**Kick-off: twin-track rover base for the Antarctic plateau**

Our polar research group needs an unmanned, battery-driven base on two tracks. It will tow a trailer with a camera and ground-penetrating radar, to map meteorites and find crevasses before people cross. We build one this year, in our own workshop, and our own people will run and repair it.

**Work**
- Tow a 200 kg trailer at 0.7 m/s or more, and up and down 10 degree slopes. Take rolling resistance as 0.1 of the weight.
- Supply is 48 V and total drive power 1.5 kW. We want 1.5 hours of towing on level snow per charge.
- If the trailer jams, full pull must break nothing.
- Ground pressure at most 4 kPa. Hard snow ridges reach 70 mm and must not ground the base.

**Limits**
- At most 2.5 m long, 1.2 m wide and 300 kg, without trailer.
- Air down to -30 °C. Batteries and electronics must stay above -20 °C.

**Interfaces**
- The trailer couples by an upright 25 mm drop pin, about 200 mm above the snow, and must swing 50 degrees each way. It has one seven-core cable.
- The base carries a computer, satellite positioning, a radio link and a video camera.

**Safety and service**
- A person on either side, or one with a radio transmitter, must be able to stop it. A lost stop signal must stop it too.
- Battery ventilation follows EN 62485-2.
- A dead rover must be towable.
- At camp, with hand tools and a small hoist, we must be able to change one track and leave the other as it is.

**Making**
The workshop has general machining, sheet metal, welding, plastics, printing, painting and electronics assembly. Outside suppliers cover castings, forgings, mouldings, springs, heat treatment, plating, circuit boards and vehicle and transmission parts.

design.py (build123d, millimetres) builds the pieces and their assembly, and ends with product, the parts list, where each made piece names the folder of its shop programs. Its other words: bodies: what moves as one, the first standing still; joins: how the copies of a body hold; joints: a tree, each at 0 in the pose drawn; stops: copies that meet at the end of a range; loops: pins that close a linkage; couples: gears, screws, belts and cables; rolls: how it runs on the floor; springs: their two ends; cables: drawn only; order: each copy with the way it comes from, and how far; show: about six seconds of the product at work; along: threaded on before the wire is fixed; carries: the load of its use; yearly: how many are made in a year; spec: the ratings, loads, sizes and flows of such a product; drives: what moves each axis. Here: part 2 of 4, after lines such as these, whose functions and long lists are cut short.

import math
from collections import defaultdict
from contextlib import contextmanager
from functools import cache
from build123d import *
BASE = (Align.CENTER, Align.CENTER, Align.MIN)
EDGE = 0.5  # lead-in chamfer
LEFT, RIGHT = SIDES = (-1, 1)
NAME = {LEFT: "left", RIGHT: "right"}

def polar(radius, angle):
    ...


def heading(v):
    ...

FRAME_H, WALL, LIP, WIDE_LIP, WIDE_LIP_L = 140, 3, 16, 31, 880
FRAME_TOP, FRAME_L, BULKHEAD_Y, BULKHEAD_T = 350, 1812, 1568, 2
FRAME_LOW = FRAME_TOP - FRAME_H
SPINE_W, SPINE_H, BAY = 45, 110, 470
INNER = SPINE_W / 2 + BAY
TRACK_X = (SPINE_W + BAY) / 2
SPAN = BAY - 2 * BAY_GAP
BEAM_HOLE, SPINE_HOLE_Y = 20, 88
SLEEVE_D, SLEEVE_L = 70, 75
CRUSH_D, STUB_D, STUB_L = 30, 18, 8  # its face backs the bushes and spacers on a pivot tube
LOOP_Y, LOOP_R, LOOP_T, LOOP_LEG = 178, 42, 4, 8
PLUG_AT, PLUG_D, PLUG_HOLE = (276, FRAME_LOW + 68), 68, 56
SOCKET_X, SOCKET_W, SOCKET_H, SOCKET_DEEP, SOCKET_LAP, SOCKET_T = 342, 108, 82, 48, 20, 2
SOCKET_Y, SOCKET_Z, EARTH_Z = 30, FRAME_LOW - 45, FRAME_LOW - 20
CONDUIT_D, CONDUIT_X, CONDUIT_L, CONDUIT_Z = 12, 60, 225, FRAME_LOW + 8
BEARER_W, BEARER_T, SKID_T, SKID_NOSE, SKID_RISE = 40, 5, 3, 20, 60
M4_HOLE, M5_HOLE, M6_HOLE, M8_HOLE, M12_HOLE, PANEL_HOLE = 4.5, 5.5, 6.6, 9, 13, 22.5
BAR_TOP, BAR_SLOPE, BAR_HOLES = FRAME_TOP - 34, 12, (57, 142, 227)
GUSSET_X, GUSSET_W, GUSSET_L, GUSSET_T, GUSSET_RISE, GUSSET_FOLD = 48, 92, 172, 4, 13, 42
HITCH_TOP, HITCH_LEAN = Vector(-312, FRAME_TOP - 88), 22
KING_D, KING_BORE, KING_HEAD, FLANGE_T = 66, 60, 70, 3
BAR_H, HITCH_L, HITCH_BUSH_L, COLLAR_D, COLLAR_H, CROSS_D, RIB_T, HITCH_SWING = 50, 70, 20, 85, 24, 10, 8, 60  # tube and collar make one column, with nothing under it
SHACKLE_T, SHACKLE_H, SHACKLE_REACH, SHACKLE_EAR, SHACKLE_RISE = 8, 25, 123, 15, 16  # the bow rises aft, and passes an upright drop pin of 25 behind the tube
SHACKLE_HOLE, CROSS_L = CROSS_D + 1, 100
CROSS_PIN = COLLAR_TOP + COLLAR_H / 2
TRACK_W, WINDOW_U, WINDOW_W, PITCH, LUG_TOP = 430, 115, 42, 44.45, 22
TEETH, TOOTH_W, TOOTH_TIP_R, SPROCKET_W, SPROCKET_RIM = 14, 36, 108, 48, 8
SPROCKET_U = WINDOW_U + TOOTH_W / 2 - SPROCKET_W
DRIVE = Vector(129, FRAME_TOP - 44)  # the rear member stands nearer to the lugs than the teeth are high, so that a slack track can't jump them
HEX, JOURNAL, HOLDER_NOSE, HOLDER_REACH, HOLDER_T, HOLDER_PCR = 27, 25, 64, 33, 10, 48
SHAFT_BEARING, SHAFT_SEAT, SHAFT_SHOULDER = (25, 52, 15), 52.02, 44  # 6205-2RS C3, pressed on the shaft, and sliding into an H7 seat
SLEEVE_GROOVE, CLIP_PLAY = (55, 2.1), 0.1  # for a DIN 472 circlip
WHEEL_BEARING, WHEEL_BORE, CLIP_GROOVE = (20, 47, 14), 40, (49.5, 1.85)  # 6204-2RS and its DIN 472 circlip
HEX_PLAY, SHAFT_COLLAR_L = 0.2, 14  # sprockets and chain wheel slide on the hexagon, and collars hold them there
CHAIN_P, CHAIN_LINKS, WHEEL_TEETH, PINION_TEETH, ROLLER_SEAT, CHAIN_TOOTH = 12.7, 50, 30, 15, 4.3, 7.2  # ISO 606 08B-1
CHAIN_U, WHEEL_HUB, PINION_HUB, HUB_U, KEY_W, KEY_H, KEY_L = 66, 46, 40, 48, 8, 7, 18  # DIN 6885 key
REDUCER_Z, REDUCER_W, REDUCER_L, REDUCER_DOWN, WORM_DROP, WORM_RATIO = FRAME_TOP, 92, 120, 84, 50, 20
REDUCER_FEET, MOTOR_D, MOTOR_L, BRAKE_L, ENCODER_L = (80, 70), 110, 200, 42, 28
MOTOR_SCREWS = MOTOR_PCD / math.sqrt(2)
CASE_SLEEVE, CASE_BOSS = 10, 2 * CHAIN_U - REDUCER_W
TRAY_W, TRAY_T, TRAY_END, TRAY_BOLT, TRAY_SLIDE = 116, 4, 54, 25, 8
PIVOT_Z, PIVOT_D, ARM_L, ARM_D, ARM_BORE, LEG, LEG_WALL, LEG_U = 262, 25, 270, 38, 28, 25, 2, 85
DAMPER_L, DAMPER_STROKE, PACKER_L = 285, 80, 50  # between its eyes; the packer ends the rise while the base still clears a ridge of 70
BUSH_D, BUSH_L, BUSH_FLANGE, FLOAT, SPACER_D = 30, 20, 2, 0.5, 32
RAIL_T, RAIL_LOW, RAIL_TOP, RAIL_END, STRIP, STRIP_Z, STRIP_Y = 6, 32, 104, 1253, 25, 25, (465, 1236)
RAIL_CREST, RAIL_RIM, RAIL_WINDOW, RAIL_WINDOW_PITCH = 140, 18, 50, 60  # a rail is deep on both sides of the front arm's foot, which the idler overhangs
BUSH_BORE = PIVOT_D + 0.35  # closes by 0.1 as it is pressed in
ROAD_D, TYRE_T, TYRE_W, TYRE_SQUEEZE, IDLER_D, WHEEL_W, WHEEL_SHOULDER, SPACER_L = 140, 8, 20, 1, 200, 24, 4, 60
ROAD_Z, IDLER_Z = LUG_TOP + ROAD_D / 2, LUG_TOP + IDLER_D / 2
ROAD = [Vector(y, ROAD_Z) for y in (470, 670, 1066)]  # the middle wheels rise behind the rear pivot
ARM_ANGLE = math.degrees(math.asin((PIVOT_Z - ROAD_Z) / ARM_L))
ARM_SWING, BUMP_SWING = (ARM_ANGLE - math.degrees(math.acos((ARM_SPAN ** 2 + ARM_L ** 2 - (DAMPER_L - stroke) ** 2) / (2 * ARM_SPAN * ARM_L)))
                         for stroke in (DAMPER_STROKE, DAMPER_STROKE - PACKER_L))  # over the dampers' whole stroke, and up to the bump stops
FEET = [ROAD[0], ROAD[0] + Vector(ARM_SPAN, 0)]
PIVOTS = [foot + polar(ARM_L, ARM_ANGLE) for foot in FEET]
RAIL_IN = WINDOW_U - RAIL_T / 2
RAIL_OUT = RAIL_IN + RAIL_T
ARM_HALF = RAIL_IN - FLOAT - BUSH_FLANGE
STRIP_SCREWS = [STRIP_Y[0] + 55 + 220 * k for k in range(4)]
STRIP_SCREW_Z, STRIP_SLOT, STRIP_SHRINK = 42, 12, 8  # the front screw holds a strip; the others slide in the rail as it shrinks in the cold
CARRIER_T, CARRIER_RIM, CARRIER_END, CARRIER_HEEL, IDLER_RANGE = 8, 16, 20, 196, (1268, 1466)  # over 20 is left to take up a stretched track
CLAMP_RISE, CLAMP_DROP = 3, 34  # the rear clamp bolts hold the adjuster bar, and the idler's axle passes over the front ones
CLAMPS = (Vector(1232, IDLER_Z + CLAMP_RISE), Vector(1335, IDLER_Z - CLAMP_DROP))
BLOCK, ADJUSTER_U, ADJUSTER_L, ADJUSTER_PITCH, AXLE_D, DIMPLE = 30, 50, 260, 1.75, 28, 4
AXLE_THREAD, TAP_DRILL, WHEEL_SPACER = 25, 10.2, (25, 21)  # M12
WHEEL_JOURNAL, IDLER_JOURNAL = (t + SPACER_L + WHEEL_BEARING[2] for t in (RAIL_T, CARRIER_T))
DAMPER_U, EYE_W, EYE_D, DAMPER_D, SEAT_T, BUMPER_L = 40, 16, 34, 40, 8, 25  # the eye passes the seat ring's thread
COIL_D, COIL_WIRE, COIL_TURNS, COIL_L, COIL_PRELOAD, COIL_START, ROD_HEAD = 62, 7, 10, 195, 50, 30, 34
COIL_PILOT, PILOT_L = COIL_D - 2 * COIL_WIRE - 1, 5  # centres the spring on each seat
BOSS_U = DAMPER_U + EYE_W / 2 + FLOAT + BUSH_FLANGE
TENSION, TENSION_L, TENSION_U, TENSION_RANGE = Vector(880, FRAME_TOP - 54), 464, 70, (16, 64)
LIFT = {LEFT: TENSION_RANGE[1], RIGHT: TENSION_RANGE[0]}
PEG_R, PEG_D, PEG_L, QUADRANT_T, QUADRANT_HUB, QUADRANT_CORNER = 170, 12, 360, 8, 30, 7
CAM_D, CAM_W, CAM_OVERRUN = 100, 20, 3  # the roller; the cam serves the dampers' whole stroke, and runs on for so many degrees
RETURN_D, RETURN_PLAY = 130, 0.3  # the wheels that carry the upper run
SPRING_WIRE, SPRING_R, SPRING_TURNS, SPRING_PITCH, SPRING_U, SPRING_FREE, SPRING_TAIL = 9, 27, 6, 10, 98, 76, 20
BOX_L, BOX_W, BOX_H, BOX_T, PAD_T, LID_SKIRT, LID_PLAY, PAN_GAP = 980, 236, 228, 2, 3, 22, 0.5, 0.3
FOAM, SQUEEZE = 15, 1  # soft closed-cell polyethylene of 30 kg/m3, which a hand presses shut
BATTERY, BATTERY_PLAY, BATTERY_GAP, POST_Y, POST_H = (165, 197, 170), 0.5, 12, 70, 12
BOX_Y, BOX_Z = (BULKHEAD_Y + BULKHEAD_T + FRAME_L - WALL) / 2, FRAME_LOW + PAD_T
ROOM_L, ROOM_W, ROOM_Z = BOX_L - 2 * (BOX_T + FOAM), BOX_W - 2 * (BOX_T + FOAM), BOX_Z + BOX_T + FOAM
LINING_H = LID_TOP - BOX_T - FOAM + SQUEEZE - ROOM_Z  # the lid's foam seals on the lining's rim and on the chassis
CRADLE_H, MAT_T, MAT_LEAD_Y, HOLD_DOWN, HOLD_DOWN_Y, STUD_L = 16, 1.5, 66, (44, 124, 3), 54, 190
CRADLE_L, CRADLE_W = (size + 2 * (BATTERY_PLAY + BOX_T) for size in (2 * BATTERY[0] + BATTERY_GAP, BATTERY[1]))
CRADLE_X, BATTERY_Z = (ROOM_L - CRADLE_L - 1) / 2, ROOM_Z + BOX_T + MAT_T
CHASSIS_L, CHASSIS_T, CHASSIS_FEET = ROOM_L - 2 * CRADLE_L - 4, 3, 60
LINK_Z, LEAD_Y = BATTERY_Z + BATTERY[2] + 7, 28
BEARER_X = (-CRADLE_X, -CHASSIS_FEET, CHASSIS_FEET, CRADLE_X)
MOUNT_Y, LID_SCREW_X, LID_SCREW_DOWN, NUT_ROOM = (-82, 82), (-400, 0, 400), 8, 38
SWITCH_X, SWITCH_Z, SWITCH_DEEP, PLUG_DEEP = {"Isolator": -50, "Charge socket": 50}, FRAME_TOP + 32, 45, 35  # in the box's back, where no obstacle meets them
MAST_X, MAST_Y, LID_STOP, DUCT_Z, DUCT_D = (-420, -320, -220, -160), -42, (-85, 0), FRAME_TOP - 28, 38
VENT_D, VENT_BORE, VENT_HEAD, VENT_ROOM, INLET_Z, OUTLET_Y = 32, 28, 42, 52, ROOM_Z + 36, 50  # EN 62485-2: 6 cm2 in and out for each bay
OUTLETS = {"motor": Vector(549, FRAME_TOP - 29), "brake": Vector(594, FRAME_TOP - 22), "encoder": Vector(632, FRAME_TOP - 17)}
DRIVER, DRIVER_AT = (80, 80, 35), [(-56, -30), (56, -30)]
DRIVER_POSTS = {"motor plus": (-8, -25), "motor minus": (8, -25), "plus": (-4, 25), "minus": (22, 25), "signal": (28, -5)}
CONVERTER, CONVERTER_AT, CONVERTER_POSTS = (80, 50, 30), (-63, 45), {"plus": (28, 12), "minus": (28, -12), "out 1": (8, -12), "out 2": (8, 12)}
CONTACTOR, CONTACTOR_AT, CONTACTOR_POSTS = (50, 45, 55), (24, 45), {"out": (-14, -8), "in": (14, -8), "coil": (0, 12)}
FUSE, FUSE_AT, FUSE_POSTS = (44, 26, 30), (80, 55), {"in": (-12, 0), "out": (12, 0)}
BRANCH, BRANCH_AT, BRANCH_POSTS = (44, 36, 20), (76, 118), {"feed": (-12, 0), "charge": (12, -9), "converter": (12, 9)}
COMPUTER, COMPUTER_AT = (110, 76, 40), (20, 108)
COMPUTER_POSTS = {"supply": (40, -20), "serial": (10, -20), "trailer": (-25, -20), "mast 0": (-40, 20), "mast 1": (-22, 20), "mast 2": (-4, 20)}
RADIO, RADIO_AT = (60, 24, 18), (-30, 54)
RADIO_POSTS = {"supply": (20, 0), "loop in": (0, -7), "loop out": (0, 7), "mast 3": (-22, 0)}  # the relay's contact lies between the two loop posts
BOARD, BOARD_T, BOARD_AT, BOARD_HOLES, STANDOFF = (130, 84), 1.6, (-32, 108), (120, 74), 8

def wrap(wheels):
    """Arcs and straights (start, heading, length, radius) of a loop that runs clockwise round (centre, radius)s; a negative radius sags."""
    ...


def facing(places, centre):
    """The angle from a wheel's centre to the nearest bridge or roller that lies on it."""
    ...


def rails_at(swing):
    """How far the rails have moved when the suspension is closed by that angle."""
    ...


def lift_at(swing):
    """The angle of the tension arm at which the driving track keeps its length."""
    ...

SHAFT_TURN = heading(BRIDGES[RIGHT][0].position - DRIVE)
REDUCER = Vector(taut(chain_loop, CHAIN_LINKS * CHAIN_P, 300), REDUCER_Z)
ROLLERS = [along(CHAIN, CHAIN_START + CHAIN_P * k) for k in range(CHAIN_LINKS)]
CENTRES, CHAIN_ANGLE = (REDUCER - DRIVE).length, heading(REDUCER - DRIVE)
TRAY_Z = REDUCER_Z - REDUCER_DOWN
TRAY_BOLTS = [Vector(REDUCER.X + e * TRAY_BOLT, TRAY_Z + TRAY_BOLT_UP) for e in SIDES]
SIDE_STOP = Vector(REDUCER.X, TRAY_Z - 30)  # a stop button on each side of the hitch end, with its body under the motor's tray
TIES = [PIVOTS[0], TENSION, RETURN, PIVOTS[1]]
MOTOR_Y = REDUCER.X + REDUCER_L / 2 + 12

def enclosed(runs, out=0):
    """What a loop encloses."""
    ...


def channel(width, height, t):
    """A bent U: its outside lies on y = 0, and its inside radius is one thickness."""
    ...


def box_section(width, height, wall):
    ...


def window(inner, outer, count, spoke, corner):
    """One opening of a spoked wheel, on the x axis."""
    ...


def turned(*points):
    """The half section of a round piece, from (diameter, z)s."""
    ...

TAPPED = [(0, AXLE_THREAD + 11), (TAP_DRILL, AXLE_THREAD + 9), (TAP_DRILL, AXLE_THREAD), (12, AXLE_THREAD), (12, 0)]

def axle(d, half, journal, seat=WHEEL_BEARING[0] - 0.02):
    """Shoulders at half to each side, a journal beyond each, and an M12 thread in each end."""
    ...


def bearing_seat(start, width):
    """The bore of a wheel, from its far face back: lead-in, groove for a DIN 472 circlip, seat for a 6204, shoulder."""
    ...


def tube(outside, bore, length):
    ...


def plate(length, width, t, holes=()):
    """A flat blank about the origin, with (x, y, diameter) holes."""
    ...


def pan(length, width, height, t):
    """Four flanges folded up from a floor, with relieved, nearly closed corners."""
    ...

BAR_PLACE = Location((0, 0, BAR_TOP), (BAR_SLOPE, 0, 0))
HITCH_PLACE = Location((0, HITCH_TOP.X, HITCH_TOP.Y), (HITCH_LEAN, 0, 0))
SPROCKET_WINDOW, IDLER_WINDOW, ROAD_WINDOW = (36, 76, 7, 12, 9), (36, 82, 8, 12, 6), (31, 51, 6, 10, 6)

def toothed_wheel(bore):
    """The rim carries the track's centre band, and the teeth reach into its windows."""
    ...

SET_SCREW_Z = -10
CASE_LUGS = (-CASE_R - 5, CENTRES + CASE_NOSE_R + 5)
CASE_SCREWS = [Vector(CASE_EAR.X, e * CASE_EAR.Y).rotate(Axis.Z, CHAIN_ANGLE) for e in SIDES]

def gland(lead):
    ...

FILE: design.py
@cache
def make_encoder():
    start = MOTOR_L + BRAKE_L
    with BuildPart() as part:
        add(gland("encoder"))
        revolve(turned((13, start), (64, start), (64, start + ENCODER_L + 4), (0, start + ENCODER_L + 4), (0, start + 16), (48, start + 16), (48, start + 6), (13, start + 6)), Axis.Z)
    return part.part


# ---- Suspension
def bushed_tube(length, *rim):
    end = [(ARM_BORE, BUSH_L + 1), (BUSH_D, BUSH_L + 1), (BUSH_D, EDGE), (BUSH_D + 2 * EDGE, 0), (ARM_D, 0), *rim]
    with BuildPart() as part:
        revolve(turned(*end, *[(d, length - z) for d, z in end[::-1]]), Axis.Z)
    return part.part


def cope_land(d):
    """How far from a tube's axis a leg that is coped to it is sawn off."""
    return math.ceil(math.sqrt(d * d - LEG * LEG) / 2 + 0.5)


def coped_leg(length, far_d, holes):
    with BuildPart() as part:
        extrude(Plane.YZ.offset(cope_land(ARM_D)) * box_section(LEG, LEG, LEG_WALL), amount=length - cope_land(ARM_D) - cope_land(far_d))
        for x, d in ((0, ARM_D), (length, far_d), *holes):
            with Locations((x, 0)):
                Cylinder(d / 2, LEG, mode=Mode.SUBTRACT)
    return part.part


ARM_VENT = (ARM_L / 2, 4)
TENSION_HOLES = [(PEG_R, PEG_D + 0.2), (TENSION_L / 2, 4)]
TENSION_HALF = SPAN / 2 - FLOAT - BUSH_FLANGE
TENSION_SEAT = WINDOW_U - WHEEL_BEARING[2] / 2
TENSION_SHOULDER = TENSION_SEAT - SPROCKET_U


@cache
def make_arm_tube():
    return bushed_tube(2 * ARM_HALF)


@cache
def make_arm_boss():
    return bushed_tube(ARM_HALF - BOSS_U)


@cache
def make_arm_leg():
    return coped_leg(ARM_L, ARM_D, [ARM_VENT])


@cache
def make_pivot_bush():
    seat, bore = BUSH_D + 0.08, BUSH_BORE
    with BuildPart() as part:
        revolve(turned((bore, -BUSH_L), (seat - 2 * EDGE, -BUSH_L), (seat, EDGE - BUSH_L), (seat, 0), (ARM_D - 2, 0), (ARM_D - 2, BUSH_FLANGE),
                       (bore + 2 * EDGE, BUSH_FLANGE), (bore, BUSH_FLANGE - EDGE)), Axis.Z)
    return part.part


@cache
def make_pivot_tube():
    """Either end fits the pilot of a stub."""
    face = SPAN / 2
    end = [(M12_HOLE, face - STUB_L - 3), (STUB_D, face - STUB_L - 0.5), (STUB_D, face - EDGE), (STUB_D + 2 * EDGE, face), (PIVOT_D - 2 * EDGE, face), (PIVOT_D, face - EDGE)]
    with BuildPart() as part:
        revolve(turned(*end, *[(d, -z) for d, z in end[::-1]]), Axis.Z)
    return part.part


@cache
def make_pivot_spacer():
    return tube(SPACER_D, PIVOT_D + 1, SPAN / 2 - RAIL_IN - 0.2)


EYE_GAP = 2 * (DAMPER_U - FLOAT) - EYE_W
RETURN_SPACER = (SPAN - EYE_GAP - 2 * WHEEL_W - 1) / 2


@cache
def make_damper_spacer():
    return tube(SPACER_D, PIVOT_D + 1, EYE_GAP)


@cache
def make_cam_roller():
    """Turns between the dampers' lower eyes, and rises with the rails."""
    length = EYE_GAP - 2 * BUSH_FLANGE
    hub = (length - CAM_W) / 2
    return bushed_tube(length, (ARM_D, hub), (CAM_D - 2, hub), (CAM_D, hub + 1))


@cache
def make_return_wheel():
    bore = PIVOT_D + RETURN_PLAY
    mouth = [(bore + 2 * EDGE, WHEEL_W), (bore, WHEEL_W - EDGE), (bore, EDGE), (bore + 2 * EDGE, 0)]
    return spoked_wheel([*plain_rim(RETURN_D), *mouth], ROAD_WINDOW)


@cache
def make_return_spacer():
    return tube(SPACER_D, PIVOT_D + 1, RETURN_SPACER)


@cache
def make_rail():
    """Drawn in the side view. Its nose reaches under the idler's axle to the front clamp bolt."""
    tail, nose, hump, ledge = ROAD[0].X - 28, CLAMPS[1].X + RAIL_RIM, ROAD_Z + 26, CLAMPS[1].Y + RAIL_RIM
    outline = [(STRIP_Y[0], RAIL_LOW), (tail, RAIL_LOW + 24), (tail, hump), (ROAD[0].X + 20, hump), (ROAD[0].X + 50, RAIL_TOP), (ROAD[1].X - 70, RAIL_TOP),
               (ROAD[1].X + 70, RAIL_CREST), (RAIL_END, RAIL_CREST), (RAIL_END, ledge), (nose, ledge), (nose, ledge - 30), (STRIP_Y[1], RAIL_LOW)]
    bays = ((ROAD[1], FEET[1], 3), (FEET[1], ROAD[2], 2), (ROAD[2], CLAMPS[0], 2))
    with BuildPart() as part:
        with BuildSketch() as sketch:
            Polygon(*outline[::-1], align=None)
            fillet(sketch.vertices(), 12)
            with Locations(((ROAD[0].X + ROAD[1].X) / 2, 70)), GridLocations(35, 0, 3, 1):
                SlotOverall(30, 14, rotation=55, mode=Mode.SUBTRACT)
            for behind, ahead, count in bays:
                with Locations(((behind.X + ahead.X) / 2, ROAD_Z)), GridLocations(RAIL_WINDOW_PITCH, 0, count, 1):
                    Circle(RAIL_WINDOW / 2, mode=Mode.SUBTRACT)
            for d, points in ((WHEEL_BEARING[0] + 0.2, [*ROAD, FEET[1]]), (M12_HOLE, CLAMPS), (M5_HOLE, [(STRIP_SCREWS[-1], STRIP_SCREW_Z)])):
                with Locations(*points):
                    Circle(d / 2, mode=Mode.SUBTRACT)
            with Locations(*[(y + STRIP_SHRINK / 2, STRIP_SCREW_Z) for y in STRIP_SCREWS[:-1]]):
                SlotCenterToCenter(STRIP_SLOT, M5_HOLE, mode=Mode.SUBTRACT)
        extrude(amount=RAIL_T / 2, both=True)
    return part.part


STRIP_RAMP, STRIP_GROOVE = 30, RAIL_T + 0.4


@cache
def make_wear_strip():
    """Its sole lies on z = 0, and both ends are ramped."""
    length, ramp = STRIP_Y[1] - STRIP_Y[0], STRIP * math.tan(math.radians(STRIP_RAMP))
    with BuildPart() as part:
        with BuildSketch(Plane.XZ):
            Polygon((0, 0), (length, 0), (length + ramp, STRIP), (-ramp, STRIP), align=None)
            with Locations(*[(y - STRIP_Y[0], STRIP_SCREW_Z - STRIP_Z) for y in STRIP_SCREWS]):
                Circle(M5_HOLE / 2, mode=Mode.SUBTRACT)
        extrude(amount=STRIP / 2, both=True)
        with Locations((length / 2, 0, RAIL_LOW - STRIP_Z)):
            Box(2 * length, STRIP_GROOVE, STRIP, align=BASE, mode=Mode.SUBTRACT)
    return part.part


@cache
def make_wheel_axle():
    return axle(PIVOT_D, RAIL_IN, WHEEL_JOURNAL)


@cache
def make_rail_pivot():
    return axle(PIVOT_D, RAIL_IN, RAIL_T)


@cache
def make_idler_axle():
    with BuildPart() as part:
        add(axle(AXLE_D, RAIL_OUT, IDLER_JOURNAL))
        with Locations(*[Plane.YZ.offset(AXLE_D / 2) * Pos(0, e * ADJUSTER_U) for e in SIDES]):
            Hole(M12_HOLE / 2, DIMPLE)
    return part.part


@cache
def make_wheel_spacer():
    return tube(*WHEEL_SPACER, SPACER_L)


def plain_rim(d):
    return [(d - 4, 0), (d, 2), (d, WHEEL_W - 2), (d - 4, WHEEL_W)]


def spoked_wheel(section, opening):
    with BuildPart() as part:
        revolve(turned(*section), Axis.Z)
        with BuildSketch():
            with PolarLocations(0, opening[2]):
                add(window(*opening))
        extrude(amount=WHEEL_W, mode=Mode.SUBTRACT)
    return part.part


@cache
def make_road_wheel():
    seat, flange = ROAD_D - 2 * TYRE_T - 0.1, (WHEEL_W - TYRE_W) / 2
    return spoked_wheel([(seat + 5, 0), (seat + 5, flange), (seat, flange), (seat, WHEEL_W - 1), (seat - 2, WHEEL_W), *bearing_seat(WHEEL_SHOULDER, WHEEL_W)], ROAD_WINDOW)


@cache
def make_tyre():
    return tube(ROAD_D + 2 * TYRE_SQUEEZE, ROAD_D - 2 * TYRE_T, TYRE_W)


@cache
def make_idler_wheel():
    return spoked_wheel([*plain_rim(IDLER_D), *bearing_seat(WHEEL_SHOULDER, WHEEL_W)], IDLER_WINDOW)


@cache
def make_idler_carrier():
    """Slides on the rail's two clamp bolts; the ends of its slots are the ends of the idler's travel. Its tail passes over the last road wheel's spacer."""
    travel, middle = IDLER_RANGE[1] - IDLER_RANGE[0], Vector(sum(IDLER_RANGE) / 2, IDLER_Z)
    upper, lower = (clamp - middle for clamp in CLAMPS)
    tail, nose, top = upper.X - travel / 2 - CARRIER_END, lower.X + travel / 2 + CARRIER_RIM, upper.Y + CARRIER_RIM
    with BuildPart() as part:
        with BuildSketch() as sketch:
            Polygon((tail, top), (tail, -CARRIER_RIM), (-CARRIER_HEEL, -CARRIER_RIM), (lower.X - travel / 2 - CARRIER_RIM, lower.Y - CARRIER_END),
                    (nose, lower.Y - CARRIER_RIM), (nose, lower.Y + CARRIER_RIM), (AXLE_D, -CARRIER_RIM / 2), (AXLE_D / 2, top), align=None)
            fillet(sketch.vertices(), 14)
            Circle((WHEEL_BEARING[0] + 0.2) / 2, mode=Mode.SUBTRACT)
            with Locations(upper, lower):
                SlotCenterToCenter(travel - 0.3, 12.3, mode=Mode.SUBTRACT)
        extrude(amount=CARRIER_T / 2, both=True)
    return part.part


@cache
def make_adjuster_bar():
    with BuildPart() as part:
        Box(BLOCK, BLOCK, 2 * RAIL_IN)
        with Locations(*[(0, -CLAMP_RISE, e * ADJUSTER_U) for e in SIDES]):
            Cylinder(6, BLOCK, rotation=(0, 90, 0), mode=Mode.SUBTRACT)
        for e in SIDES:
            revolve(turned(*[(d, e * (RAIL_IN - deep)) for d, deep in (*TAPPED, (0, 0))]), Axis.Z, mode=Mode.SUBTRACT)
    return part.part


DAMPER_END = DAMPER_L - ROD_HEAD - BUMPER_L - DAMPER_STROKE


def damper_eye(z):
    with BuildPart() as part:
        with Locations((0, 0, z)):
            Cylinder(EYE_D / 2, EYE_W, rotation=(0, 90, 0))
            Cylinder(PIVOT_D / 2 + 0.1, EYE_W, rotation=(0, 90, 0), mode=Mode.SUBTRACT)
    return part.part


@cache
def make_damper():
    with BuildPart() as part:
        add(damper_eye(0))
        revolve(turned((0, 14), (16, 14), (16, 21), (DAMPER_D, 22), (DAMPER_D, DAMPER_END), (12.1, DAMPER_END), (12.1, DAMPER_END - 14), (32, DAMPER_END - 14), (32, 30), (0, 30)), Axis.Z)
    return part.part


@cache
def make_damper_rod():
    """A sleeve keeps snow off the rod, and its rim is the spring's seat."""
    head, seat, piston = DAMPER_L - ROD_HEAD, COIL_START + COIL_L, DAMPER_END - 14
    with BuildPart() as part:
        add(damper_eye(DAMPER_L))
        revolve(turned((0, piston - 12), (31.9, piston - 12), (31.9, piston), (12, piston), (12, head), (44, head), (44, seat - PILOT_L), (COIL_PILOT, seat - PILOT_L),
                       (COIL_PILOT, seat), (COIL_D, seat), (COIL_D, seat + 4), (48, seat + 6), (48, head + 5), (16, head + 12), (16, DAMPER_L - 14), (0, DAMPER_L - 14)), Axis.Z)
    return part.part


@cache
def make_bump_stop():
    return tube(DAMPER_D, 12, BUMPER_L)


@cache
def make_packer():
    """Lies on the rod between bump stop and body, and presses the rubber into the rod's sleeve."""
    return tube(DAMPER_D, 12, PACKER_L)


@cache
def make_preload_ring():
    with BuildPart() as part:
        revolve(turned((DAMPER_D, 0), (COIL_D, 0), (COIL_D, SEAT_T), (COIL_PILOT, SEAT_T), (COIL_PILOT, SEAT_T + PILOT_L), (DAMPER_D, SEAT_T + PILOT_L)), Axis.Z)
    return part.part


@cache
def make_coil_spring():
    return tube(COIL_D, COIL_D - 2 * COIL_WIRE, COIL_L)


# ---- Tension arm
@cache
def make_tension_tube():
    return bushed_tube(2 * TENSION_HALF)


@cache
def make_tension_leg():
    return coped_leg(TENSION_L, AXLE_D, TENSION_HOLES)


@cache
def make_tension_axle():
    return axle(AXLE_D, TENSION_SEAT, WHEEL_BEARING[2])


@cache
def make_tension_wheel():
    return toothed_wheel(bearing_seat(TENSION_SHOULDER, SPROCKET_W))


@cache
def make_spring_peg():
    """So long that a spring's leg stays on it wherever the coil lies on the tube."""
    with BuildPart() as part:
        Cylinder(PEG_D / 2, PEG_L)
    return part.part


def on_arm(point, lift):
    """A point of the side view as the tension arm sees it, with x along the arm."""
    return (point - TENSION).rotate(Axis.Z, lift - 180)


@cache
def make_quadrant():
    """Hangs between the dampers. Its front edge is a cam on the rails' roller: as the suspension closes, the arm stays just so high that the track
    keeps its length, however hard the upper run pulls in reverse. Its rear edge stops the risen arm on the dampers' spacer."""
    path = [on_arm(FEET[1] + rails_at(swing), lift_at(swing)) for swing in (0, ARM_SWING * 2 / 3, ARM_SWING + CAM_OVERRUN)]
    stop, r = on_arm(PIVOTS[0], TENSION_RANGE[1]), QUADRANT_CORNER
    corners = [p + Vector(CAM_D / 2 + r - 8, 0) for p in path[1::-1]] + [stop + polar(SPACER_D / 2 + r - 2, heading(stop) + 90)]
    with BuildPart() as part:
        with BuildSketch():
            add(enclosed(wrap([(Vector(), QUADRANT_HUB), *[(p, r) for p in corners]])))
            SlotArc(Edge.make_three_point_arc(*path), CAM_D, mode=Mode.SUBTRACT)
            with Locations(stop):
                Circle(SPACER_D / 2, mode=Mode.SUBTRACT)
            Circle(ARM_D / 2 + 0.2, mode=Mode.SUBTRACT)
        extrude(amount=QUADRANT_T / 2, both=True)
    return part.part


def spring_legs(side):
    """Headings of a tension spring's legs in the side view: one bears under the arm's peg, the other on the rear pivot's spacer."""
    reach = (PIVOTS[0] - TENSION).length
    return (180 - LIFT[side] + math.degrees(math.asin((SPRING_R + (PEG_D + SPRING_WIRE) / 2) / PEG_R)),
            heading(PIVOTS[0] - TENSION) % 360 - math.degrees(math.asin((SPRING_R + (SPACER_D + SPRING_WIRE) / 2 + 0.05) / reach)))


def spring_wrap(side):
    moving, fixed = spring_legs(side)
    return 360 * SPRING_TURNS + 180 + moving - fixed


SPRING_LEGS = (PEG_R + SPRING_TAIL, round((PIVOTS[0] - TENSION).length) + SPRING_TAIL)


@cache
def make_tension_spring(side):
    """Wound along z from the leg that lifts the arm, as it sits on that side."""
    moving, fixed = spring_legs(side)
    coil = Rot(0, 0, moving - 90) * Edge.make_helix(SPRING_PITCH, SPRING_PITCH * spring_wrap(side) / 360, SPRING_R, lefthand=True)
    with BuildPart() as part:
        with BuildSketch(Plane(coil @ 0, z_dir=coil % 0)):
            Circle(SPRING_WIRE / 2)
        sweep(path=coil, is_frenet=True)
        for end, length, angle in zip(part.faces().filter_by(GeomType.PLANE).sort_by(Axis.Z), SPRING_LEGS, (moving, fixed)):
            extrude(end, amount=length, dir=polar(1, angle))
    return part.part


@cache
def make_mirrored_spring(side):
    with BuildPart() as part:
        mirror(make_tension_spring(side), Plane.XY)
    return part.part


# ---- Insulated box
MOUNTS = [(x, y) for x in BEARER_X for y in MOUNT_Y]
CHASSIS_MOUNTS = [(s * CHASSIS_FEET, y) for s in SIDES for y in MOUNT_Y]
STUDS = [(s * CRADLE_X, e * HOLD_DOWN_Y) for s in SIDES for e in SIDES]
CLINCH_M4, CLINCH_M5, CLINCH_M6, STANDOFF_D, POST_D = (5.4, 7.9, 2), (6.4, 8.7, 2), (8.7, 11, 4), 4.2, 16


LID_SCREWS = [(x, BOX_H - LID_SCREW_DOWN) for x in LID_SCREW_X]
# Place, hole in the metal and hole in the foam
BACK_HOLES = [(0, DUCT_Z, DUCT_D, DUCT_D + 10), *[(x, SWITCH_Z, PANEL_HOLE, NUT_ROOM) for x in SWITCH_X.values()], *[(s * CRADLE_X, INLET_Z, VENT_D + 0.5, VENT_ROOM) for s in SIDES]]
LID_HOLES = [(*LID_STOP, PANEL_HOLE, NUT_ROOM), *[(x, MAST_Y, PANEL_HOLE, NUT_ROOM) for x in MAST_X], *[(s * CRADLE_X, OUTLET_Y, VENT_D + 0.5, VENT_ROOM) for s in SIDES]]


@cache
def make_box():
    """Floor, back and ends. It is too deep for the brake to fold its front as well."""
    with BuildPart() as part:
        with Locations((0, FOAM)):
            add(pan(BOX_L, BOX_W + 2 * FOAM, BOX_H, BOX_T))
        split(bisect_by=Plane.XZ.offset(BOX_T - BOX_W / 2))
        with Locations(*MOUNTS):
            Cylinder(M6_HOLE / 2, 4 * BOX_T, mode=Mode.SUBTRACT)
        for x, z, d in [(x, z, CLINCH_M5[0]) for x, z in LID_SCREWS] + [(x, z - BOX_Z, d) for x, z, d, _ in BACK_HOLES]:
            with Locations((x, -BOX_W / 2, z)):
                Cylinder(d / 2, 4 * BOX_T, rotation=(90, 0, 0), mode=Mode.SUBTRACT)
    return part.part


@cache
def make_box_front():
    return plate(BOX_L, BOX_H, BOX_T, [(x, z - BOX_H / 2, CLINCH_M5[0]) for x, z in LID_SCREWS])


LID_L, LID_W = (size + 2 * (BOX_T + LID_PLAY) for size in (BOX_L + 2, BOX_W))


@cache
def make_lid():
    """Drawn upside down."""
    with BuildPart() as part:
        add(pan(LID_L, LID_W, LID_SKIRT + BOX_T, BOX_T))
        for x, y, d, _ in LID_HOLES:
            with Locations((x, -y)):
                Hole(d / 2)
        with Locations(*[(x, 0, 2 * BOX_T + LID_SCREW_DOWN) for x in LID_SCREW_X]):
            Cylinder(M6_HOLE / 2, LID_W, rotation=(90, 0, 0), mode=Mode.SUBTRACT)
    return part.part


@cache
def make_floor_foam():
    return plate(ROOM_L + 2 * FOAM - 2, ROOM_W + 2 * FOAM - 2, FOAM, [(x, y, POST_D) for x, y in MOUNTS + STUDS])


@cache
def make_front_foam():
    return plate(ROOM_L, LINING_H, FOAM)


@cache
def make_rear_foam():
    return plate(ROOM_L, LINING_H, FOAM, [(x, z - ROOM_Z - LINING_H / 2, d) for x, z, _, d in BACK_HOLES])


@cache
def make_end_foam():
    return plate(ROOM_W + 2 * FOAM, LINING_H, FOAM)


@cache
def make_lid_foam():
    return plate(ROOM_L + FOAM, ROOM_W + FOAM, FOAM, [(x, y, d) for x, y, _, d in LID_HOLES])


@cache
def make_box_pad():
    """Parts the aluminium from the steel."""
    return tube(36, M6_HOLE, PAD_T)


@cache
def make_chassis_post():
    """Carries chassis or cradle through the foam without leading their heat away."""
    return tube(POST_D, M6_HOLE, FOAM)


CRADLE_NUTS = (*MOUNT_Y, -HOLD_DOWN_Y, HOLD_DOWN_Y)


@cache
def make_battery_cradle():
    """Its rim holds two batteries of the largest size within their tolerance, and its nuts lie in the gap between them."""
    with BuildPart() as part:
        add(pan(CRADLE_L, CRADLE_W, CRADLE_H, BOX_T))
        with Locations(*[(0, y) for y in CRADLE_NUTS]):
            Hole(CLINCH_M6[0] / 2)
    return part.part


@cache
def make_hold_down():
    """Lock nuts on two studs draw it onto the edges of both batteries."""
    with BuildPart() as part:
        with BuildSketch():
            RectangleRounded(*HOLD_DOWN[:2], 4)
            with GridLocations(0, 2 * HOLD_DOWN_Y, 1, 2):
                Circle(M6_HOLE / 2, mode=Mode.SUBTRACT)
        extrude(amount=HOLD_DOWN[2])
    return part.part


def wall_place(side, at):
    """On the inner face of a wall of the chassis, with x forward on the left wall and backward on the right."""
    return Plane((side * (CHASSIS_L / 2 - CHASSIS_T), *at), (0, -side, 0), (-side, 0, 0)).location


UNITS = {"Left driver": (DRIVER, Pos(*DRIVER_AT[0], CHASSIS_T), DRIVER_POSTS), "Right driver": (DRIVER, Pos(*DRIVER_AT[1], CHASSIS_T), DRIVER_POSTS),
         "Converter": (CONVERTER, Pos(*CONVERTER_AT, CHASSIS_T), CONVERTER_POSTS), "Contactor": (CONTACTOR, Pos(*CONTACTOR_AT, CHASSIS_T), CONTACTOR_POSTS),
         "Fuse": (FUSE, Pos(*FUSE_AT, CHASSIS_T) * Rot(0, 0, 90), FUSE_POSTS), "Branch fuses": (BRANCH, wall_place(RIGHT, BRANCH_AT) * Rot(0, 0, 90), BRANCH_POSTS),
         "Radio stop": (RADIO, wall_place(LEFT, RADIO_AT), RADIO_POSTS), "Computer": (COMPUTER, wall_place(LEFT, COMPUTER_AT), COMPUTER_POSTS)}
WALL_GROMMETS = [wall_place(s, (y, LINK_Z - ROOM_Z)) for s, y in ((LEFT, POST_Y), (LEFT, LEAD_Y), (LEFT, MAST_Y), (RIGHT, POST_Y), (RIGHT, LEAD_Y))]
UNIT_FOOT, UNIT_EAR, TERMINAL_H = 3, 5, 6
UNIT_SCREWS = {name: [place * Pos(e * (size[0] / 2 + UNIT_EAR), 0) for e in SIDES] for name, (size, place, _) in UNITS.items()}
BOARD_POSTS = [wall_place(RIGHT, BOARD_AT) * Pos(a * BOARD_HOLES[0] / 2, b * BOARD_HOLES[1] / 2) for a in SIDES for b in SIDES]


@cache
def make_chassis():
    """Carries the electrics. Its walls press into the foam all round, and shut the batteries' gas out."""
    with BuildPart() as part:
        extrude(Plane.XZ * channel(CHASSIS_L, LINING_H, CHASSIS_T), amount=(ROOM_W + SQUEEZE) / 2, both=True)
        for d, places in ((CLINCH_M6[0], [Pos(x, y, CHASSIS_T) for x, y in CHASSIS_MOUNTS]), (CLINCH_M4[0], sum(UNIT_SCREWS.values(), [])), (STANDOFF_D, BOARD_POSTS), (BEAM_HOLE, WALL_GROMMETS)):
            with Locations(*places):
                Hole(d / 2, CHASSIS_T)
    return part.part


@cache
def make_control_board():
    with BuildPart() as part:
        with BuildSketch():
            Rectangle(*BOARD)
            with GridLocations(*BOARD_HOLES, 2, 2):
                Circle(1.6, mode=Mode.SUBTRACT)
        extrude(amount=BOARD_T)
    return part.part


# ---- Bought electrics
@cache
def make_unit(name):
    """A cased unit on a foot with two ears, with its terminals on top."""
    (length, width, height), _, posts = UNITS[name]
    with BuildPart() as part:
        add(plate(length + 4 * UNIT_EAR, width, UNIT_FOOT, [(e * (length / 2 + UNIT_EAR), 0, M4_HOLE) for e in SIDES]))
        with BuildSketch():
            RectangleRounded(length, width, 4)
        extrude(amount=height)
        with Locations(*[(x, y, height) for x, y in posts.values()]):
            Cylinder(4.5, TERMINAL_H, align=BASE)
    return part.part


@cache
def make_battery():
    with BuildPart() as part:
        Box(*BATTERY, align=BASE)
        fillet(part.edges().filter_by(Axis.Z), 6)
        with BuildSketch(Plane.XY.offset(BATTERY[2])):
            RectangleRounded(124, 76, 8)
            with Locations((0, -12)):
                RectangleRounded(118, 64, 8, mode=Mode.SUBTRACT)
                RectangleRounded(98, 44, 4)
        extrude(amount=-10, mode=Mode.SUBTRACT)
        with Locations(*[(0, e * POST_Y, BATTERY[2]) for e in SIDES]):
            Cylinder(POST_D / 2, POST_H, align=BASE)
    return part.part


MAT_BLOCK = 10


@cache
def make_heater():
    """A mat under two batteries, with its thermostat in the gap between them."""
    with BuildPart() as part:
        add(plate(2 * BATTERY[0] + BATTERY_GAP - 4, BATTERY[1] - 4, MAT_T, [(0, y, BATTERY_GAP) for y in CRADLE_NUTS]))
        with Locations((0, MAT_LEAD_Y)):
            Box(MAT_BLOCK, MAT_BLOCK, MAT_BLOCK, align=BASE)
    return part.part


def panel_part(deep, *head):
    """A head on z = 0 with an M22 x 1.5 barrel under it."""
    with BuildPart() as part:
        revolve(turned((0, -deep), (22, -deep), (22, 0), *head), Axis.Z)
    return part.part

@cache
def make_stop_button():
    return panel_part(SWITCH_DEEP, (30, 0), (30, 8), (18, 8), (18, 13), (40, 13), (40, 19), (30, 24), (0, 26))


@cache
def make_isolator():
    with BuildPart() as part:
        add(panel_part(SWITCH_DEEP, (44, 0), (44, 6), (24, 10), (0, 10)))
        with Locations((0, 0, 8)):
            Box(40, 8, 16, align=BASE)
    return part.part


@cache
def make_panel_socket():
    return panel_part(PLUG_DEEP, (30, 0), (30, 5), (18, 5), (18, -12), (0, -12))


@cache
def make_charge_socket():
    """With its cap on."""
    return panel_part(PLUG_DEEP, (30, 0), (30, 14), (26, 16), (0, 16))


MAST_STUD = 12


@cache
def make_breather():
    """An open barrel under a snow cap, with four windows."""
    with BuildPart() as part:
        revolve(turned((VENT_BORE, -MAST_STUD), (VENT_D, -MAST_STUD), (VENT_D, 0), (VENT_HEAD, 0), (VENT_HEAD, 3), (VENT_D + 4, 3), (VENT_D + 4, 11),
                       (VENT_HEAD, 11), (VENT_HEAD - 4, 13), (0, 13), (0, 11), (VENT_BORE, 11)), Axis.Z)
        with Locations((0, 0, 3)), PolarLocations(0, 2, angular_range=180):
            Box(VENT_HEAD, 19, 8, align=BASE, mode=Mode.SUBTRACT)
    return part.part


@cache
def make_gps_antenna():
    return panel_part(MAST_STUD, (76, 0), (76, 10), (60, 22), (30, 28), (0, 29))


@cache
def make_radio_antenna():
    return panel_part(MAST_STUD, (32, 0), (32, 12), (14, 30), (12, 70), (6, 80), (5, 260), (0, 260))


@cache
def make_camera():
    with BuildPart() as part:
        add(panel_part(MAST_STUD, (44, 0), (44, 5), (24, 8), (24, 50), (0, 50)))
        with Locations((0, 20, 70)):
            Cylinder(28, 120, rotation=(90, 0, 0))
        with Locations((0, 80, 70)):
            Cylinder(23, 24, rotation=(90, 0, 0), mode=Mode.SUBTRACT)
    return part.part


@cache
def make_grommet(hole, bore, grip):
    with BuildPart() as part:
        revolve(turned((bore, 2), (hole + 6, 2), (hole + 6, 0), (hole, 0), (hole, -grip), (hole + 1, -grip), (hole - 1, -grip - 2), (bore, -grip - 2)), Axis.Z)
    return part.part


@cache
def make_blanking_plug():
    with BuildPart() as part:
        revolve(turned((0, 3), (18, 3), (26, 1), (PLUG_D - 16, 1), (PLUG_D - 8, 3), (PLUG_D, 1.5), (PLUG_D, 0), (PLUG_HOLE, 0), (PLUG_HOLE, -WALL),
                       (PLUG_HOLE + 1.5, -WALL), (PLUG_HOLE - 1, -WALL - 2), (0, -WALL - 2)), Axis.Z)
    return part.part


# ---- Standard parts
HEXAGON = {4: (7, 2.8, 3.2, 5), 5: (8, 3.5, 4.7, 6.2), 6: (10, 4, 5.2, 7.2), 8: (13, 5.3, 6.8, 9.2), 12: (18, 7.5, 10.8, 14.4), 22: (27, 0, 5, 0), 32: (41, 0, 6, 0)}  # flats, head, nut, lock nut
CAP_HEAD = {3: (5.5, 2.5), 4: (7, 3), 5: (8.5, 4), 6: (10, 5), 8: (13, 6)}  # head, key
WASHER = {6: (6.4, 12, 1.6), 12: (13, 24, 2.5)}
END_WASHER = (8.5, 32, 3)
TIE_ROD_L, TIE_ROD_OUT = 490, 21


@cache
def make_bolt(d, length):
    with BuildPart() as part:
        with BuildSketch():
            RegularPolygon(HEXAGON[d][0] / 2, 6, major_radius=False)
        extrude(amount=HEXAGON[d][1])
        with Locations((0, 0, -length)):
            Cylinder(d / 2, length, align=BASE)
    return part.part


@cache
def make_cap_screw(d, length):
    with BuildPart() as part:
        revolve(turned((0, -length), (d, -length), (d, 0), (CAP_HEAD[d][0], 0), (CAP_HEAD[d][0], d), (0, d)), Axis.Z)
        with BuildSketch(Plane.XY.offset(d)):
            RegularPolygon(CAP_HEAD[d][1] / 2, 6, major_radius=False)
        extrude(amount=-0.55 * d, mode=Mode.SUBTRACT)
    return part.part


@cache
def make_button_screw(length):
    with BuildPart() as part:
        revolve(turned((0, -length), (6, -length), (6, 0), (10.5, 0), (10.5, 0.8), (8.5, 2), (5, 3.3), (0, 3.3)), Axis.Z)
        with BuildSketch(Plane.XY.offset(3.3)):
            RegularPolygon(2, 6, major_radius=False)
        extrude(amount=-2.1, mode=Mode.SUBTRACT)
    return part.part


@cache
def make_rod(d, length):
    with BuildPart() as part:
        with Locations((0, 0, -length)):
            Cylinder(d / 2, length, align=BASE)
        chamfer(part.edges().filter_by(GeomType.CIRCLE), d / 12)
    return part.part


@cache
def make_nut(d, locking=False):
    flats, _, high, locked = HEXAGON[d]
    with BuildPart() as part:
        with BuildSketch():
            RegularPolygon(flats / 2, 6, major_radius=False)
        extrude(amount=high)
        if locking:
            Cylinder(0.47 * flats, locked, align=BASE)
        Hole(d / 2)
    return part.part


@cache
def make_washer(bore, outside, t):
    return tube(outside, bore, t)


@cache
def make_clinch_nut(d, shank, outside, high):
    with BuildPart() as part:
        revolve(turned((d, -0.9), (shank, -0.9), (shank, 0), (outside, 0), (outside, high), (d, high)), Axis.Z)
    return part.part


@cache
def make_standoff():
    return tube(STANDOFF_D, 3, STANDOFF)


@cache
def make_inner_ring(bore, outside, width):
    return tube(bore + 8.6, bore, width)


@cache
def make_outer_ring(bore, outside, width):
    with BuildPart() as part:
        Cylinder(outside / 2, width, align=BASE)
        chamfer(part.edges().filter_by(GeomType.CIRCLE), 0.3)
        Hole((bore + 8.7) / 2)
    return part.part


@cache
def make_circlip(outside, groove_width):
    with BuildPart() as part:
        add(tube(outside, outside - 8.5, groove_width - CLIP_PLAY))
        with Locations((outside / 2, 0)):
            Box(16, 10, 6, mode=Mode.SUBTRACT)
    return part.part


@cache
def make_spring_pin():
    with BuildPart() as part:
        add(tube(CROSS_D, CROSS_D - 4, CROSS_L))
        chamfer(part.edges().filter_by(GeomType.CIRCLE).group_by(SortBy.RADIUS)[-1], 1)
        Box(CROSS_D, 2, CROSS_L, align=(Align.MIN, Align.CENTER, Align.MIN), mode=Mode.SUBTRACT)
    return part.part


# ---- Where each copy goes, on which body, and in which order
UP, DOWN, FORE, AFT, ACROSS = Vector(0, 0, 1), Vector(0, 0, -1), Vector(0, 1, 0), Vector(0, -1, 0), Vector(1, 0, 0)
AT, BODIES, STEPS = defaultdict(list), defaultdict(list, frame=[]), [[]]
JOINS, JOINTS, LOOPS, COUPLES, SPRINGS, STOPS, DRIVES, ROLLING = ([] for _ in range(8))


def side_on(x, point=Vector(), turn=0, way=1):
    """A place at a point of the side view: the piece's z points across the rover, its x at an angle from forward."""
    return Plane((x, point.X, point.Y), (0, *tuple(polar(1, turn))[:2]), (way, 0, 0)).location


def pointing(origin, way):
    return Plane(origin, z_dir=way).location


def z_of(place):
    return place.z_axis.direction


def copy(piece, place, body="frame"):
    AT[piece].append(place)
    BODIES[body].append(f"{piece}-{len(AT[piece])}")
    return BODIES[body][-1]


def step(copies, way=None, travel=150):
    """way: the direction that they come from, several moves from their place outward, or how they are laid in place."""
    how = {} if way is None else {"in_place": way} if isinstance(way, str) else {"path": way} if isinstance(way, list) else {"from": way, "travel": travel}
    STEPS[-1].append({"put": copies, **how})


def put(piece, place, body="frame", way=None, travel=150, **joins):
    """One copy as a step of its own; unless told otherwise it comes along its own z."""
    name = copy(piece, place, body)
    step([name], (z_of(place) if way is None else way) if STEPS[-1] else None, travel)
    JOINS.extend([name, other, kind] for kind, others in joins.items() for other in others)
    return name


@contextmanager
def aside(group, way, travel=300):
    STEPS.append([])
    yield
    steps = STEPS.pop()
    STEPS[-1].append({"group": group, "steps": steps})
    step([f"@{group}"], way if len(STEPS[-1]) > 1 else None, travel)


def hinge(name, on, place, axis=-ACROSS, **more):
    JOINTS.append({"name": name, "type": "hinge", "on": on, "moves": name, "at": place.position, "axis": axis, **more})
    return JOINTS[-1]


def bearing(kind, place, inner_body, outer_body, way, ring, seat):
    """Only one ring is pressed, the one that turns: 0 is the inner and 1 the outer."""
    rings = copy(f"{kind} inner ring", place, inner_body), copy(f"{kind} outer ring", place, outer_body)
    step(list(rings), way, 80)
    JOINS.append([rings[ring], seat, "press"])


def end_bolt(place, body, length=25):
    """Like every screw of the running gear that has no lock nut, it is set in threadlocker."""
    washer = put("Washer M12", place, body, travel=40)
    return washer, put(f"Bolt M12x{length}", place * Pos(0, 0, WASHER[12][2]), body, travel=40)


def wheel(piece, name, place, on, seat):
    """A wheel on a ball bearing, bolted to the end of its axle."""
    with aside(name, z_of(place), 100):
        disc = tread = put(piece, place, name)
        bearing("Wheel bearing", place * Pos(0, 0, seat), on, name, z_of(place), 1, disc)
        put("Circlip", place * Pos(0, 0, seat + WHEEL_BEARING[2]), name, travel=40)
        if piece == "Road wheel":
            tread = put("Tyre", place * Pos(0, 0, (WHEEL_W - TYRE_W) / 2), name, glue=[disc])
    end_bolt(place * Pos(0, 0, seat + WHEEL_BEARING[2]), on)
    hinge(name, on, place)
    return tread


def fit_frame():
    """MIG fillet welds in a jig; the frame is painted before anything is fitted."""
    spine = put("Spine", side_on(0))
    for piece, points in (("Bearing sleeve", [DRIVE]), ("Crush sleeve", TRAY_BOLTS), ("Pivot stub", TIES)):
        for p in points:
            put(piece, side_on(0, p), weld=[spine])
    put("Lifting loop", side_on(0, Vector(LOOP_Y, FRAME_TOP)), way=UP, weld=[spine])
    rear = put("Rear member", Plane((0, WALL, FRAME_LOW), ACROSS, AFT).location, weld=[spine])
    bulkhead = put("Bulkhead", Plane((0, BULKHEAD_Y + BULKHEAD_T, FRAME_LOW + FRAME_H / 2), ACROSS, AFT).location, way=FORE, weld=[spine])
    walls = [put(f"{NAME[s].title()} side member", Plane((s * INNER, 0, FRAME_LOW), s * FORE, s * ACROSS).location, weld=[rear, bulkhead]) for s in SIDES]
    front = put("Front member", Plane((0, FRAME_L - WALL, FRAME_LOW), -ACROSS, FORE).location, weld=walls)
    for x in BEARER_X:
        put("Bearer", Pos(x, BOX_Y, FRAME_LOW - BEARER_T), way=DOWN, weld=[bulkhead, front])
    put("Socket box", Plane((SOCKET_X, WALL, FRAME_LOW - SOCKET_H), -ACROSS, FORE).location, way=DOWN, weld=[rear])
    put("Conduit", side_on(CONDUIT_X, Vector(WALL + CONDUIT_D / 2, CONDUIT_Z)), way=DOWN, weld=[rear])
    bar = put("Drawbar", BAR_PLACE, way=AFT, weld=[rear])
    for s in SIDES:
        back = (GUSSET_RISE - GUSSET_T) * math.tan(math.radians(BAR_SLOPE)) - 0.3
        put(f"{NAME[s].title()} gusset", BAR_PLACE * Pos(s * GUSSET_X, back, GUSSET_RISE), way=s * ACROSS, weld=[rear, bar])
    hitch = put("Hitch tube", HITCH_PLACE * Pos(0, 0, -2 * FLANGE_T - HITCH_L), way=AFT, weld=[bar])
    put("Hitch rib", HITCH_PLACE * side_on(0), way=ACROSS, weld=[hitch, bar])

    put("Blanking plug", pointing((PLUG_AT[0], 0, PLUG_AT[1]), AFT), snap=[rear])
    for s in SIDES:
        put("Sleeve circlip", side_on(s * (SLEEVE_L / 2 - SHAFT_BEARING[2] + CLIP_PLAY - SLEEVE_GROOVE[1]), DRIVE, 0, s), travel=40)
        for p in OUTLETS.values():
            put("Grommet", side_on(s * SPINE_W / 2, p, 0, s), snap=[spine])
    for y in (SOCKET_Y, SIDE_STOP.X):
        put("Grommet", pointing((0, y, FRAME_TOP - SPINE_H), DOWN), snap=[spine])
    socket = side_on(SOCKET_X - SOCKET_W / 2, Vector(SOCKET_Y, SOCKET_Z), 0, -1)
    put("Trailer socket", socket)
    put("Panel nut", socket * Pos(0, 0, -SOCKET_T) * Rot(180, 0, 0), way=[40 * ACROSS, 100 * FORE])
    put("Earth screw", pointing((SOCKET_X, WALL, EARTH_Z), AFT))
    put("Lock nut M5", pointing((SOCKET_X, WALL + SOCKET_T, EARTH_Z), FORE))
    return hitch, bulkhead


def fit_hitch(tube_):
    put("Hitch bush", HITCH_PLACE * Pos(0, 0, -2 * FLANGE_T), press=[tube_])
    put("Hitch bush", HITCH_PLACE * Pos(0, 0, -2 * FLANGE_T - HITCH_L) * Rot(180, 0, 0), press=[tube_])
    pin = put("Hitch pin", HITCH_PLACE, "hitch", travel=200)
    cross = HITCH_PLACE * Pos(0, 0, -CROSS_PIN)
    with aside("shackle", -z_of(cross), 150):
        collar = put("Hitch collar", cross, "hitch")
        shackle = put("Tow shackle", cross * Rot(-HITCH_LEAN - SHACKLE_RISE, 0, 0), "hitch", AFT, weld=[collar])
    put("Spring pin", cross * side_on(-CROSS_L / 2), "hitch", press=[collar, pin])
    hinge("hitch", "frame", HITCH_PLACE, z_of(HITCH_PLACE), range=[-HITCH_SWING, HITCH_SWING], holds_by="load")
    STOPS.extend({"joint": "hitch", "at": e * HITCH_SWING, "between": [shackle, "Hitch rib-1"]} for e in SIDES)


def fit_collar(place, body):
    put("Shaft collar", place, body, travel=200)
    put("Set screw", place * pointing((0, HEX / 2 + 8, 0), FORE), body)


def fit_drive(s):
    x, side = s * TRACK_X, NAME[s]
    drive, pinion, rotor = f"{side} drive", f"{side} pinion", f"{side} motor"
    with aside(f"{side} drive shaft", UP):
        shaft = put("Drive shaft", side_on(s * (SLEEVE_L / 2 + 0.1), DRIVE, SHAFT_TURN, s), drive)
        place = side_on(x + s * CHAIN_U, DRIVE, SHAFT_TURN, s)
        chain_wheel = put("Chain wheel", place, drive, travel=250)
        put("Set screw", place * pointing((0, HEX / 2 + 8, SET_SCREW_Z), FORE), drive)
        fit_collar(side_on(x - s * (SPROCKET_U - SHAFT_COLLAR_L / 2), DRIVE, SHAFT_TURN, -s), drive)
        sprockets = [put("Track sprocket", side_on(x + e * SPROCKET_U, DRIVE, SHAFT_TURN, e), drive, travel=200) for e in SIDES]
        for e in SIDES:
            fit_collar(side_on(x + e * (SPROCKET_U + SPROCKET_W + SHAFT_COLLAR_L / 2), DRIVE, SHAFT_TURN, e), drive)
        for shoulder, way in ((SLEEVE_L / 2, -s), (INNER - HOLDER_REACH, s)):
            bearing("Shaft bearing", side_on(s * shoulder, DRIVE, 0, way), drive, "frame", way * ACROSS, 0, shaft)

    output = side_on(x, REDUCER, facing(ROLLERS, REDUCER), s)
    tail = Plane((x, MOTOR_Y, REDUCER_Z - WORM_DROP), -s * ACROSS, FORE).location
    halves = [side_on(x + s * CHAIN_U, DRIVE, CHAIN_ANGLE, e) for e in SIDES]
    put("Chain case", halves[0], way=halves[0].y_axis.direction)
    put("Motor tray", Pos(x, REDUCER.X, TRAY_Z), way=DOWN)
    with aside(f"{side} gear motor", UP):
        reducer = [copy("Reducer", side_on(x, REDUCER)), copy("Reducer worm", tail, rotor), copy("Reducer shaft", output, pinion)]
        step(reducer)
        motor = [copy("Motor", tail), copy("Motor rotor", tail, rotor), copy("Brake", tail), copy("Encoder", tail)]
        step(motor, FORE)
        for a in SIDES:
            for b in SIDES:
                put("Cap screw M8x20", tail * Pos(a * MOTOR_SCREWS / 2, b * MOTOR_SCREWS / 2, 10), travel=300)
        put("Key", output * Pos(JOURNAL / 2 - 4, 0, HUB_U + 2), pinion, output.x_axis.direction, 40)
        small = put("Chain pinion", output * Pos(0, 0, CHAIN_U), pinion, travel=60)
        put("End washer", output * Pos(0, 0, CHAIN_U + CHAIN_TOOTH / 2), pinion, travel=60)
        put("Bolt M8x20", output * Pos(0, 0, CHAIN_U + CHAIN_TOOTH / 2 + END_WASHER[2]), pinion, travel=60)
    for a in SIDES:
        for b in SIDES:
            put("Bolt M8x16", pointing((x + a * REDUCER_FEET[1] / 2, REDUCER.X + b * REDUCER_FEET[0] / 2, TRAY_Z - TRAY_T), DOWN))
    chain = put("Chain", side_on(x + s * CHAIN_U), way="opened")
    put("Chain case", halves[1], way=halves[1].y_axis.direction)
    for p in CASE_SCREWS:
        boss = side_on(x + s * REDUCER_W / 2, REDUCER + p, 0, s)
        put("Case sleeve", boss, travel=60)
        put("Washer M6", boss * Pos(0, 0, CASE_BOSS), travel=60)
        put("Cap screw M6x50", boss * Pos(0, 0, CASE_BOSS + WASHER[6][2]), travel=60)
    for lug in CASE_LUGS:
        put("Cap screw M4x16", halves[1] * pointing((lug, 5, 0), FORE))
        put("Lock nut M4", halves[1] * pointing((lug, -5, 0), AFT), travel=20)

    hinge(drive, "frame", side_on(x, DRIVE))
    hinge(pinion, "frame", output)
    hinge(rotor, "frame", tail, FORE)
    COUPLES.append({"follows": pinion, "drive": drive, "between": [small, chain_wheel], "belt": chain})
    COUPLES.append({"follows": rotor, "drive": pinion, "ratio": WORM_RATIO, "between": reducer[1:], "unit": True})
    DRIVES.append({"joint": drive, "by": motor[:2], "rated": 72, "peak": 150, "speed": 450, "brake": True})
    return sprockets


def fit_bushes(x, point, reach, seat, body, way=1):
    for e in SIDES:
        put("Pivot bush", side_on(x + e * reach, point, 0, e), body, travel=30, press=[seat])


def fit_arm(x, body, foot, whole, forked):
    """A long tube at one end of its two legs, and a boss on each at the other."""
    tube_ = put("Arm tube", side_on(x - ARM_HALF, whole), body)
    away = Vector(0, *tuple((forked - whole).normalized())[:2])
    legs = [put("Arm leg", side_on(x + e * LEG_U, foot, ARM_ANGLE), body, away, weld=[tube_]) for e in SIDES]
    bosses = [put("Arm boss", side_on(x + e * BOSS_U, forked, 0, e), body, away, weld=[leg]) for e, leg in zip(SIDES, legs)]
    fit_bushes(x, whole, ARM_HALF, tube_, body)
    for e, boss in zip(SIDES, bosses):
        fit_bushes(x + e * (ARM_HALF + BOSS_U) / 2, forked, (ARM_HALF - BOSS_U) / 2, boss, body)


def fit_damper(x, name, rails):
    line = (FEET[1] - PIVOTS[0]).normalized()
    place, rod = Plane((x, PIVOTS[0].X, PIVOTS[0].Y), ACROSS, (0, line.X, line.Y)).location, f"{name} rod"
    with aside(name, Vector(0, -line.Y, line.X)):
        rubber = place * Pos(0, 0, DAMPER_L - ROD_HEAD - BUMPER_L)
        unit = [copy("Damper", place, name), copy("Damper rod", place, rod), copy("Packer", rubber * Pos(0, 0, -PACKER_L), rod)]
        step([*unit, copy("Bump stop", rubber, rod)])
        coil = put("Coil spring", place * Pos(0, 0, COIL_START), way=-z_of(place), travel=300)
        put("Preload ring", place * Pos(0, 0, COIL_START - SEAT_T), name, -z_of(place))
    hinge(name, "frame", place)
    JOINTS.append({"name": rod, "type": "slide", "on": name, "moves": rod, "at": place.position, "axis": -z_of(place)})
    LOOPS.append({"between": [rod, rails], "at": (place * Pos(0, 0, DAMPER_L)).position, "axis": ACROSS})
    SPRINGS.append({"copy": coil, "from": [name, (place * Pos(0, 0, COIL_START)).position], "to": [rod, (place * Pos(0, 0, COIL_START + COIL_L)).position]})
    return [*unit, coil]


def fit_rail(x, e, body):
    with aside(f"{body} {NAME[e]}", e * ACROSS):
        put("Rail", side_on(x + e * WINDOW_U), body)
        put("Wear strip", Plane((x + e * WINDOW_U, STRIP_Y[0], STRIP_Z), FORE, UP).location, body, DOWN)
        for y in STRIP_SCREWS:
            put("Cap screw M5x35", side_on(x + e * (WINDOW_U + STRIP / 2), Vector(y, STRIP_SCREW_Z), 0, e), body)
            put("Lock nut M5", side_on(x + e * (WINDOW_U - STRIP / 2), Vector(y, STRIP_SCREW_Z), 0, -e), body)
